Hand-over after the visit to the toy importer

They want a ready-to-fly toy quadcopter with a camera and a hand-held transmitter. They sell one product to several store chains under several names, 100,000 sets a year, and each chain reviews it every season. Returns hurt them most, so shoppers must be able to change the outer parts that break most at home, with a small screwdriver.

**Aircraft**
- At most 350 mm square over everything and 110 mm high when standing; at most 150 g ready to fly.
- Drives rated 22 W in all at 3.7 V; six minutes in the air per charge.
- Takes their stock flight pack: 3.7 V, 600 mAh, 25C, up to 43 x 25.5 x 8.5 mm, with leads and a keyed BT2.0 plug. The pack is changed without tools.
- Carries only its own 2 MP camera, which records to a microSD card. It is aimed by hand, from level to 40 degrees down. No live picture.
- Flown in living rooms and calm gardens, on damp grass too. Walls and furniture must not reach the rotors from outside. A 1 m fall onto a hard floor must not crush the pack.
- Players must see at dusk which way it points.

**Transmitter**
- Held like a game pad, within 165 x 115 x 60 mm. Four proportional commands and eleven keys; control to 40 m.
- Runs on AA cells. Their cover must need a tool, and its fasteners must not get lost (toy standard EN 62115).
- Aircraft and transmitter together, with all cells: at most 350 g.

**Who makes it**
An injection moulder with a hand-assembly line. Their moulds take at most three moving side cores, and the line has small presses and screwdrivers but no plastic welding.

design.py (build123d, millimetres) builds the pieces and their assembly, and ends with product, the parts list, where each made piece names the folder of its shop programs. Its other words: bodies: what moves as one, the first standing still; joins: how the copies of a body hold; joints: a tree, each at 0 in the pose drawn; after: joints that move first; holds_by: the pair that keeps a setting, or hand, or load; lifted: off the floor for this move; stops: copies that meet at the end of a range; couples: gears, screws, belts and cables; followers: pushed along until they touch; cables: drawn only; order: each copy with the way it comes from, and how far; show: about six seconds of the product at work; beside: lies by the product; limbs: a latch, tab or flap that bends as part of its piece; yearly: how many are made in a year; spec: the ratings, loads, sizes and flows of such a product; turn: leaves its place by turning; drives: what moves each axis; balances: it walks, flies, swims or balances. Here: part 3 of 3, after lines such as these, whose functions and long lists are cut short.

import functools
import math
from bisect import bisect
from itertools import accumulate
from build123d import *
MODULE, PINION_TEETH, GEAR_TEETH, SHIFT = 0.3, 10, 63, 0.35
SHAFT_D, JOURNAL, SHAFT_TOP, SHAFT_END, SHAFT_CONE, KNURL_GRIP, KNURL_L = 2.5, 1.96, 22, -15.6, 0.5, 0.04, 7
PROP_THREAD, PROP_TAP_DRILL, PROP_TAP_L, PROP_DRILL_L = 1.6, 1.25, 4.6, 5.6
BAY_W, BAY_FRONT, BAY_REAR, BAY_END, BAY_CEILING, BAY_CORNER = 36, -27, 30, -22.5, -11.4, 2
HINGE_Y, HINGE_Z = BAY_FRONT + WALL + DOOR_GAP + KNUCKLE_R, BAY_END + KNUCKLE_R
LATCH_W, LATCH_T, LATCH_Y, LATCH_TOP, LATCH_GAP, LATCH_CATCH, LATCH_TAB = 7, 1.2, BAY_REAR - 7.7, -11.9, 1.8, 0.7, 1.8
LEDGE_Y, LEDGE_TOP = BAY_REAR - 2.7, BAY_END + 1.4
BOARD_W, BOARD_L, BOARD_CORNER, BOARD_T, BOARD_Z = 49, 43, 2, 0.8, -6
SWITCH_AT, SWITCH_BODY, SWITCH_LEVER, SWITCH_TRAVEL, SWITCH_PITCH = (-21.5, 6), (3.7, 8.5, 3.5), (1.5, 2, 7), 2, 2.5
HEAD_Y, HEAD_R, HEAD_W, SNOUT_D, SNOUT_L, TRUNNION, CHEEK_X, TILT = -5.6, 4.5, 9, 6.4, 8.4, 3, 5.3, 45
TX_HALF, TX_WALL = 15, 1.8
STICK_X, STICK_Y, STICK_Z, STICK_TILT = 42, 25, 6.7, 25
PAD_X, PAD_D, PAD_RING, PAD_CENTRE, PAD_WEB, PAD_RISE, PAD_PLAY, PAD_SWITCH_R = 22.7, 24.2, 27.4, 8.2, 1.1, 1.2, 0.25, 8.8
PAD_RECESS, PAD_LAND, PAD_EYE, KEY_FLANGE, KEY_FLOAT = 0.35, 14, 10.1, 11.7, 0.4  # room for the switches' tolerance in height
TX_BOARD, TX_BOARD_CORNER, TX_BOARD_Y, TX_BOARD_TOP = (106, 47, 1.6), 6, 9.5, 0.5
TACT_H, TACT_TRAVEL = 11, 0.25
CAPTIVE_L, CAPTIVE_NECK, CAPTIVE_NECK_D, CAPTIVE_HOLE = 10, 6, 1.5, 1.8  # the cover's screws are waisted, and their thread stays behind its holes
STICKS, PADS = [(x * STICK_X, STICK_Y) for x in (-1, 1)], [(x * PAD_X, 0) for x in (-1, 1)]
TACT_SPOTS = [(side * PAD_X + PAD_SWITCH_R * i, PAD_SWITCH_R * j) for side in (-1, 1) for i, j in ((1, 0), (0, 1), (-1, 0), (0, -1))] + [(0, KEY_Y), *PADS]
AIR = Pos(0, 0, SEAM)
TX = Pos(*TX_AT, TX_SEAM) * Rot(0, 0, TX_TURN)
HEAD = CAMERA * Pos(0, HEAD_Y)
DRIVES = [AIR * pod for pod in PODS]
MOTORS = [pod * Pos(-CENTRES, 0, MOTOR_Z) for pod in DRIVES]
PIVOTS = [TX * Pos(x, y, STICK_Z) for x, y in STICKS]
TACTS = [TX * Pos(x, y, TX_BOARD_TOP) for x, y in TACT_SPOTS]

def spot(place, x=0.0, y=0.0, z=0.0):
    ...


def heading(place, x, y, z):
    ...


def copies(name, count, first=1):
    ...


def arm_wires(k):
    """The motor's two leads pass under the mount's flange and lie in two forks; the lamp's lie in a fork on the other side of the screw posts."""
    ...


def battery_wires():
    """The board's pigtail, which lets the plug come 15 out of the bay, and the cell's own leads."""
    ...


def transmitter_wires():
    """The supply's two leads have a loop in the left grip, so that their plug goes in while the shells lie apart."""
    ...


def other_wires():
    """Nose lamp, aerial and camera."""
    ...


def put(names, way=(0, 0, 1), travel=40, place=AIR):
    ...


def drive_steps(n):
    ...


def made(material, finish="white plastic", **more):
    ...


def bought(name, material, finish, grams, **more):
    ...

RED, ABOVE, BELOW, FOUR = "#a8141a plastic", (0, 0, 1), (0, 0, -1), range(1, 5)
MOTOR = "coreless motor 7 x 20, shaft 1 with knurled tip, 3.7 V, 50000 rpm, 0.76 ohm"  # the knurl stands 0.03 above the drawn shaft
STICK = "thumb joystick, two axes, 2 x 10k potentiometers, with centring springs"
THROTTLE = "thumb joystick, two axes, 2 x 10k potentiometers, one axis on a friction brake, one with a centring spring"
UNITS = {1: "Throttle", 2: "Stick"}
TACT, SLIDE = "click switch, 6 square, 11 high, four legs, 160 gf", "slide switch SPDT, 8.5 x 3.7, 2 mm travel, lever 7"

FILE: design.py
PIECES = {
    "Lower shell": made("PP"), "Upper shell": made("PP"), "Battery door": made("ABS"), "Foot": made("PP"), "Motor mount": made("acetal (POM)"),
    "Main gear": made("acetal (POM)"), "Pinion": made("PA6"), "Propeller A": made("PP"), "Propeller B": made("PP"),
    "Rotor shaft": made("bolt steel 23MnB4", "nickel", threads=[{"male": False, "d": PROP_THREAD, "pitch": 0.35, "from": [0, 0, SHAFT_TOP], "to": [0, 0, SHAFT_TOP - PROP_TAP_L]}]),
    "Guard": made("PP"), "Guard strip": made("PP"), "Skid": made("PP"), "Arm lens": made("PS", "clear"), "Flight board": made("FR4", "green"), "Camera top": made("ABS"), "Camera bottom": made("ABS"),
    "Front shell": made("ABS"), "Rear shell": made("ABS"), "Cell cover": made("ABS"), "Stick cap": made("ABS", RED), "Pad": made("ABS", RED), "Centre key": made("ABS", RED), "Power key": made("ABS", RED),
    "Transmitter board": made("FR4", "green"),
}
PIECES = {name: {"folder": name.lower().replace(" ", "_"), **piece} for name, piece in PIECES.items()} | {
    **{name: {"bought": "TAPPING 1.7x6"} for name in ("Shell screw", "Foot screw", "Camera screw")}, "Guard screw": {"bought": "TAPPING 1.7x8"}, "Board screw": {"bought": "TAPPING 1.7x5"},
    "Case screw": {"bought": "TAPPING 2.2x8"}, "Post screw": {"bought": "TAPPING 2.2x6.5"},
    "Cover screw": bought("captive thread-forming screw 2.2 x 10, pan head, waisted to 1.5 for 6", "steel", "zinc steel", 0.33,
                          threads=[{"male": True, "d": 2.2, "pitch": -0.8, "from": [0, 0, -CAPTIVE_NECK], "to": [0, 0, -CAPTIVE_L]}]),
    "Propeller screw": {"bought": "ISO7045 M1.6x4"},  # with a locking patch; the knurl carries the torque
    "Shaft clip": {"bought": "DIN6799 1.5"}, "Friction ring": {"bought": "ORING 3x1"}, "Cell": {"bought": "CELL AA", "grams": 23},
    "Hinge pin": bought("knurled hinge pin 1.5 x 3.5", "steel", "nickel", 0.05),
    "Bush": bought("sintered bronze bush 2 x 4 x 2.5, oil-filled", "sintered bronze", "bronze", 0.15),
    "Motor can": bought(MOTOR, "steel, nickel plated", "nickel", 3.3), "Motor shaft": bought(MOTOR, "stainless steel", "steel", 0.14),
    "Arm lamp": {"bought": "LED 3", "finish": "clear"}, "Nose lamp": {"bought": "LED 5", "finish": "clear"},
    "Indicator": bought("LED 5 mm yellow 2 V 10 mA, long leads", "epoxy", "#a8901c plastic", 0.3),
    "Power switch": bought(SLIDE, "zinc steel", "zinc steel", 0.24), "Switch lever": bought(SLIDE, "pom", "black plastic", 0.05),
    "Battery": bought("lithium polymer pouch cell 852540, 3.7 V, 600 mAh, 25C, with protection board, thermistor and leads", "foil pouch, lithium polymer", "silver foil", 16),
    "Battery socket": bought("BT2.0 lead socket, 2 poles, 9 A, keyed", "PA6", "black plastic", 0.25), "Battery plug": bought("BT2.0 lead plug, 2 poles, 9 A, keyed", "PA6", "black plastic", 0.3),
    "Motor socket": bought("JST PH board socket, 2 ways, 2 A, keyed", "PA6", "white plastic", 0.15), "Motor plug": bought("JST PH lead plug, 2 ways, 2 A, keyed", "PA6", "white plastic", 0.1),
    **{f"{use} socket": bought("Molex PicoBlade board socket, 2 ways, 1 A, keyed", "PA6", "white plastic", 0.06) for use in ("Lamp", "Supply")},
    **{f"{use} plug": bought("Molex PicoBlade lead plug, 2 ways, 1 A, keyed", "PA6", "white plastic", 0.04) for use in ("Lamp", "Supply")},
    "Camera socket": bought("JST PH board socket, 3 ways, 2 A, keyed", "PA6", "white plastic", 0.2), "Camera plug": bought("JST PH lead plug, 3 ways, 2 A, keyed", "PA6", "white plastic", 0.2),
    "Camera board": bought("video recorder module 2 MP with microSD holder, 3.7 V 0.6 W", "FR4", "green", 1.4), "Memory card": bought("microSD card", "epoxy", "black plastic", 0.25),
    "Camera head": bought("camera lens head 2 MP on trunnions, with flat cable", "ABS, glass", "black plastic", 1.1),
    **{f"{unit} {part}": bought(name, *rest) for unit, name in zip(UNITS.values(), (THROTTLE, STICK))
       for part, *rest in (("base", "zinc steel, PA6", "zinc steel", 3.6), ("gimbal", "pom", "white plastic", 0.08), ("lever", "pom", "black plastic", 0.25))},
    "Tact switch": bought(TACT, "PA6, steel", "black plastic", 0.25), "Tact plunger": bought(TACT, "PA6", "black plastic", 0.1),
    # The springs are 11.5 long when free, and take cells of 49.2 to 50.5; each tang is the 0.4 strip, barbed and folded double
    "Minus contact": bought("AA battery contact, single, conical spring", "spring steel", "nickel", 0.6, flexible=True), "Plus contact": bought("AA battery contact, single, pip", "spring steel", "nickel", 0.45),
    "Right link": bought("AA battery contact, double, pip and conical spring, right", "spring steel", "nickel", 1.1, flexible=True), "Left link": bought("AA battery contact, double, pip and conical spring, left", "spring steel", "nickel", 1.1, flexible=True),
}
CONTACT_COPIES = ["Minus contact-1", "Right link-1", "Left link-1", "Plus contact-1"]
PRESSED_BY = [*(f"Pad-{n}" for n in (1, 2) for _ in FOUR), "Power key-1", *copies("Centre key", 2)]  # for each click switch
KEYS = range(1, len(TACT_SPOTS) + 1)
ON_TX_BOARD = ["Throttle base-1", "Stick base-1", *copies("Tact switch", len(KEYS)), "Indicator-1", "Supply socket-1"]
TOP_SOCKETS = [*copies("Motor socket", 4), *copies("Lamp socket", 5)]
LATCH_ROOT = [0, LATCH_Y + LATCH_T + LATCH_GAP / 2, LATCH_TOP - LATCH_T / 2]
LATCH_OPEN = 7.5
PAD_TILT = round(math.degrees(TACT_TRAVEL / PAD_SWITCH_R), 1) - 0.1

product = {
    "name": "Toy camera quadcopter with transmitter",
    "yearly": 100000,
    "pieces": PIECES,
    "bodies": {
        "frame": ["Lower shell-1"],
        **{f"rotor {n}": [f"Rotor shaft-{n}", f"Main gear-{n}", f"Shaft clip-{n}", f"Propeller {'BA'[n % 2]}-{(n + 1) // 2}", f"Propeller screw-{n}"] for n in FOUR},
        **{f"motor {n}": [f"Motor shaft-{n}", f"Pinion-{n}"] for n in FOUR},
        "door": ["Battery door-1", *copies("Hinge pin", 2), "Camera top-1", "Camera bottom-1", "Camera board-1", "Memory card-1", *copies("Camera screw", 2)],
        "camera head": ["Camera head-1", *copies("Friction ring", 2)],
        "switch lever": ["Switch lever-1"],
        **{f"gimbal {n}": [f"{unit} gimbal-1"] for n, unit in UNITS.items()},
        **{f"stick {n}": [f"{unit} lever-1", f"Stick cap-{n}"] for n, unit in UNITS.items()},
        **{f"pad {n}": [f"Pad-{n}"] for n in (1, 2)},
        **{f"centre key {n}": [f"Centre key-{n}"] for n in (1, 2)},
        "power key": ["Power key-1"],
        **{f"plunger {n}": [f"Tact plunger-{n}"] for n in KEYS},
    },
    "joins": [
        *[[a, b, "press"] for n in FOUR for a, b in (
            (f"Bush-{2 * n - 1}", f"Motor mount-{n}"), (f"Bush-{2 * n}", f"Motor mount-{n}"), (f"Motor can-{n}", f"Motor mount-{n}"), (f"Pinion-{n}", f"Motor shaft-{n}"), (f"Main gear-{n}", f"Rotor shaft-{n}"),
            (f"Propeller {'BA'[n % 2]}-{(n + 1) // 2}", f"Rotor shaft-{n}"), (f"Arm lens-{n}", "Lower shell-1"))],
        *[[f"Shaft clip-{n}", f"Rotor shaft-{n}", "snap"] for n in FOUR],
        *[[name, "Lower shell-1", "snap"] for name in copies("Skid", 2)],
        *[[f"Guard strip-{n}", f"Guard-{m}", "press"] for n in FOUR for m in (n, n % 4 + 1)],
        *[[f"Arm lamp-{n}", f"Arm lens-{n}", "glue"] for n in FOUR],
        *[[name, "Flight board-1", "solder"] for name in ("Power switch-1", "Camera socket-1", *TOP_SOCKETS)],
        *[[name.replace("socket", "plug"), name, "press"] for name in ("Battery socket-1", "Camera socket-1", "Supply socket-1", *TOP_SOCKETS)], ["Memory card-1", "Camera board-1", "press"],
        *[[f"Hinge pin-{n}", "Battery door-1", "press"] for n in (1, 2)], *[[f"Stick cap-{n}", f"{unit} lever-1", "press"] for n, unit in UNITS.items()],
        *[[name, "Transmitter board-1", "solder"] for name in ON_TX_BOARD], *[[name, "Rear shell-1", "press"] for name in CONTACT_COPIES],
    ],
    "joints": [
        *[{"name": f"rotor {n}", "type": "hinge", "on": "frame", "moves": f"rotor {n}", "at": spot(DRIVES[n - 1]), "axis": [0, 0, 1 if n % 2 else -1]} for n in FOUR],
        *[{"name": f"motor {n}", "type": "hinge", "on": "frame", "moves": f"motor {n}", "at": spot(MOTORS[n - 1]), "axis": [0, 0, 1 if n % 2 else -1]} for n in FOUR],
        {"name": "door", "type": "hinge", "on": "frame", "moves": "door", "at": spot(AIR, 0, HINGE_Y, HINGE_Z), "axis": [-1, 0, 0], "range": [0, 90], "after": {"latch": LATCH_OPEN}, "lifted": True, "holds_by": ["Battery door-1", "Lower shell-1"]},
        {"name": "camera tilt", "type": "hinge", "on": "door", "moves": "camera head", "at": spot(HEAD), "axis": [1, 0, 0], "range": [0, TILT], "holds_by": ["Friction ring-1", "Camera bottom-1"]},
        {"name": "power switch", "type": "slide", "on": "frame", "moves": "switch lever", "at": spot(AIR, *SWITCH_AT, BOARD_Z - SWITCH_BODY[2]), "axis": [0, 1, 0], "range": [0, SWITCH_TRAVEL], "holds_by": ["Switch lever-1", "Power switch-1"]},
        *[{"name": name, "type": "hinge", "on": "frame", "moves": f"gimbal {n}", "at": spot(PIVOTS[n - 1]), "axis": heading(TX, -1, 0, 0), "range": [-STICK_TILT, STICK_TILT], "holds_by": holder}
          for n, name, holder in ((1, "throttle", ["Throttle gimbal-1", "Throttle base-1"]), (2, "pitch", "hand"))],
        *[{"name": name, "type": "hinge", "on": f"gimbal {n}", "moves": f"stick {n}", "at": spot(PIVOTS[n - 1]), "axis": heading(TX, 0, 1, 0), "range": [-STICK_TILT, STICK_TILT], "holds_by": "hand"} for n, name in ((1, "yaw"), (2, "bank"))],
        *[{"name": f"pad {n}", "type": "ball", "on": "frame", "moves": f"pad {n}", "at": spot(TX, *PADS[n - 1], TX_BOARD_TOP + TACT_H), "axis": [0, 0, 1], "range": {"tilt": [-PAD_TILT, PAD_TILT], "lean": [-PAD_TILT, PAD_TILT], "turn": [-1.2, 1.2]}, "holds_by": "hand"} for n in (1, 2)],
        *[{"name": name, "type": "slide", "on": "frame", "moves": name, "at": spot(TX, *at, TX_HALF), "axis": [0, 0, -1], "range": [-KEY_FLOAT, TACT_TRAVEL], "holds_by": "hand"}
          for name, at in zip(("power key", "centre key 1", "centre key 2"), TACT_SPOTS[8:])],
        *[{"name": f"plunger {n}", "type": "slide", "on": "frame", "moves": f"plunger {n}", "at": spot(TACTS[n - 1], z=2), "axis": [0, 0, -1], "range": [0, TACT_TRAVEL]} for n in KEYS],
    ],
    "limbs": [{"name": "latch", "of": "Battery door-1", "box": [[-LATCH_W / 2 - 0.2, LATCH_ROOT[1], BAY_END - LATCH_TAB - 1], [LATCH_W / 2 + 0.2, LEDGE_Y + 1, LATCH_TOP + 0.2]], "at": spot(AIR, *LATCH_ROOT), "axis": [-1, 0, 0], "range": [0, LATCH_OPEN]}],
    "stops": [{"joint": "camera tilt", "at": 0, "between": ["Camera head-1", "Camera top-1"]}, {"joint": "camera tilt", "at": TILT, "between": ["Camera head-1", "Camera bottom-1"]},
              {"joint": "door", "at": 0, "between": ["Battery door-1", "Lower shell-1"]}],
    "couples": [{"follows": f"motor {n}", "drive": f"rotor {n}", "ratio": -GEAR_TEETH / PINION_TEETH, "between": [f"Pinion-{n}", f"Main gear-{n}"]} for n in FOUR],
    "followers": [{"joint": f"plunger {n}", "between": [f"Tact plunger-{n}", key], "toward": -1} for n, key in zip(KEYS, PRESSED_BY)],
    # Hover: 4600 rpm, 3.7 mN m and 1.03 A a rotor. Full throttle on a full cell: 5500 rpm, 5.4 mN m, 1.5 A a motor and 1.9 N in all, 1.4 times the weight.
    # With 0.09 ohm in cell, plug, fuse and shunts that falls to 1.2 times at 3.7 V; at 3.5 V (1.06 times) the lamps flash and the controller lands.
    "drives": [{"joint": f"rotor {n}", "by": [f"Motor can-{n}", f"Motor shaft-{n}"], "rated": 0.004, "peak": 0.0054, "speed": 5500 * 6, "brake": False} for n in FOUR],
    "balances": True,
    "beside": ["Rear shell-1"],
    # Aircraft. VBAT: the 3.7 V cell, behind its own protection board, through the BT2.0 plug and pigtail and a 10 A fuse; 4 A in hover, 8 A at most. It feeds the
    # four motors, each through its PH plug, flywheel diode, MOSFET and 27 milliohm shunt. A motor of 0.76 ohm would stall at 4.9 A: the controller reads each
    # shunt, cuts the duty back to hold 2 A, and stops all four if one stays at that limit for 0.5 s, until the throttle has been closed. VSW: the cell behind a 0.5 A
    # fuse and the power switch, 0.3 A; it feeds the five lamps (a PicoBlade plug each, one MOSFET), the camera (three-core lead and PH plug: plus, minus, trigger)
    # and the 3 V regulator, 40 mA, for controller, six-axis sensor and radio. With the switch open the gate resistors hold all motors off.
    # Transmitter. 4.5 V from three AA cells through a PicoBlade plug, a 0.2 A fuse and a diode against wrong poles; then the buzzer and 3 V, 30 mA, for
    # controller, radio, sticks, keys and indicator. Each radio has a quarter-wave wire aerial, whose end is free.
    "cables": [*[lead for k in range(4) for lead in arm_wires(k)], *battery_wires(), *other_wires(), *transmitter_wires()],
    "order": [
        {"put": ["Lower shell-1"]}, put(copies("Arm lens", 4), travel=15), put(copies("Arm lamp", 4), travel=15), {"put": ["Nose lamp-1"], "path": [[0, 8.4, 0], [0, 0, 20]]},
        *[step for n in FOUR for step in (drive_steps(n), put(f"@drive {n}"))],
        put(copies("Foot", 4), BELOW), put(copies("Foot screw", 4), BELOW),
        {"group": "flight board", "steps": [{"put": ["Flight board-1"]}, put(["Power switch-1", "Switch lever-1"], BELOW, 10), put("Camera socket-1", BELOW, 10), put(TOP_SOCKETS, travel=10)]},
        put("@flight board"), put(copies("Board screw", 4), travel=20), put([*copies("Motor plug", 4), *copies("Lamp plug", 5)], travel=15),
        put("Upper shell-1"), put(copies("Shell screw", 12), BELOW),
        {"group": "pigtail", "steps": [{"put": ["Battery socket-1"]}, put("Battery plug-1", (0, 1, 0), 10)]}, put("Battery-1", BELOW, 20), put("@pigtail", BELOW, 15),
        {"group": "door", "steps": [
            {"put": ["Battery door-1"]}, put("Camera top-1", BELOW, 12),
            {"group": "head", "steps": [{"put": ["Camera head-1"]}, put("Friction ring-1", (-1, 0, 0), 6), put("Friction ring-2", (1, 0, 0), 6)]},
            put("@head", BELOW, 15), put("Camera board-1", BELOW, 15), put("Camera bottom-1", BELOW, 15), put(copies("Camera screw", 2), BELOW, 15), put("Memory card-1", (1, 0, 0), 20)]},
        put("@door", BELOW, 20), put("Hinge pin-1", (-1, 0, 0), 6), put("Hinge pin-2", (1, 0, 0), 6), put("Camera plug-1", BELOW, 15),
        put(copies("Guard", 4)), put(copies("Guard screw", 4), travel=20), put(copies("Guard strip", 4), travel=15), put([*copies("Propeller A", 2), *copies("Propeller B", 2)]), put(copies("Propeller screw", 4), travel=20),
        put(copies("Skid", 2), BELOW, 15),
        {"group": "transmitter", "steps": [
            {"put": ["Front shell-1"]}, put([*copies("Pad", 2), "Power key-1"], BELOW), put(copies("Centre key", 2), BELOW),
            {"group": "controls", "steps": [
                {"put": ["Transmitter board-1"]}, *[put([f"Tact switch-{n}", f"Tact plunger-{n}"], travel=10) for n in KEYS], put("Indicator-1", travel=10), put("Supply socket-1", BELOW, 10),
                *[put([f"{unit} {part}-1" for part in ("base", "gimbal", "lever")], travel=10) for unit in UNITS.values()], put(copies("Stick cap", 2), travel=20)]},
            put("@controls", BELOW), put(copies("Post screw", 4), BELOW, 20), put("Supply plug-1", BELOW, 10),
            {"group": "back", "steps": [{"put": ["Rear shell-1"]}, put(CONTACT_COPIES, BELOW, 25)]},
            put("@back", BELOW), put(copies("Case screw", 4), BELOW), put(copies("Cell", 3), BELOW, 25), put("Cell cover-1", BELOW, 15), put(copies("Cover screw", 2), BELOW, 15)]},
        put("@transmitter", (0, -1, 0), 120, TX),
    ],
    "show": [
        {"move": {"power switch": SWITCH_TRAVEL, "power key": TACT_TRAVEL}, "seconds": 0.4}, {"light": True, "seconds": 0.3},
        {"move": {"power key": 0, "camera tilt": 30}, "seconds": 0.8},
        {"move": {"throttle": STICK_TILT, **{f"rotor {n}": 540 for n in FOUR}}, "seconds": 1.5},
        {"move": {"pitch": 20, **{f"rotor {n}": 1800 for n in FOUR}}, "seconds": 1.2, "steady": True},
        {"move": {"pitch": 0, "bank": 20, **{f"rotor {n}": 3060 for n in FOUR}}, "seconds": 1.2, "steady": True},
        {"move": {"throttle": 0, "bank": 0, **{f"rotor {n}": 3600 for n in FOUR}}, "seconds": 1.2},
    ],
    "spec": {"grams": 305, "volts": 3.7, "watts": 22, "run_hours": 0.1},
}
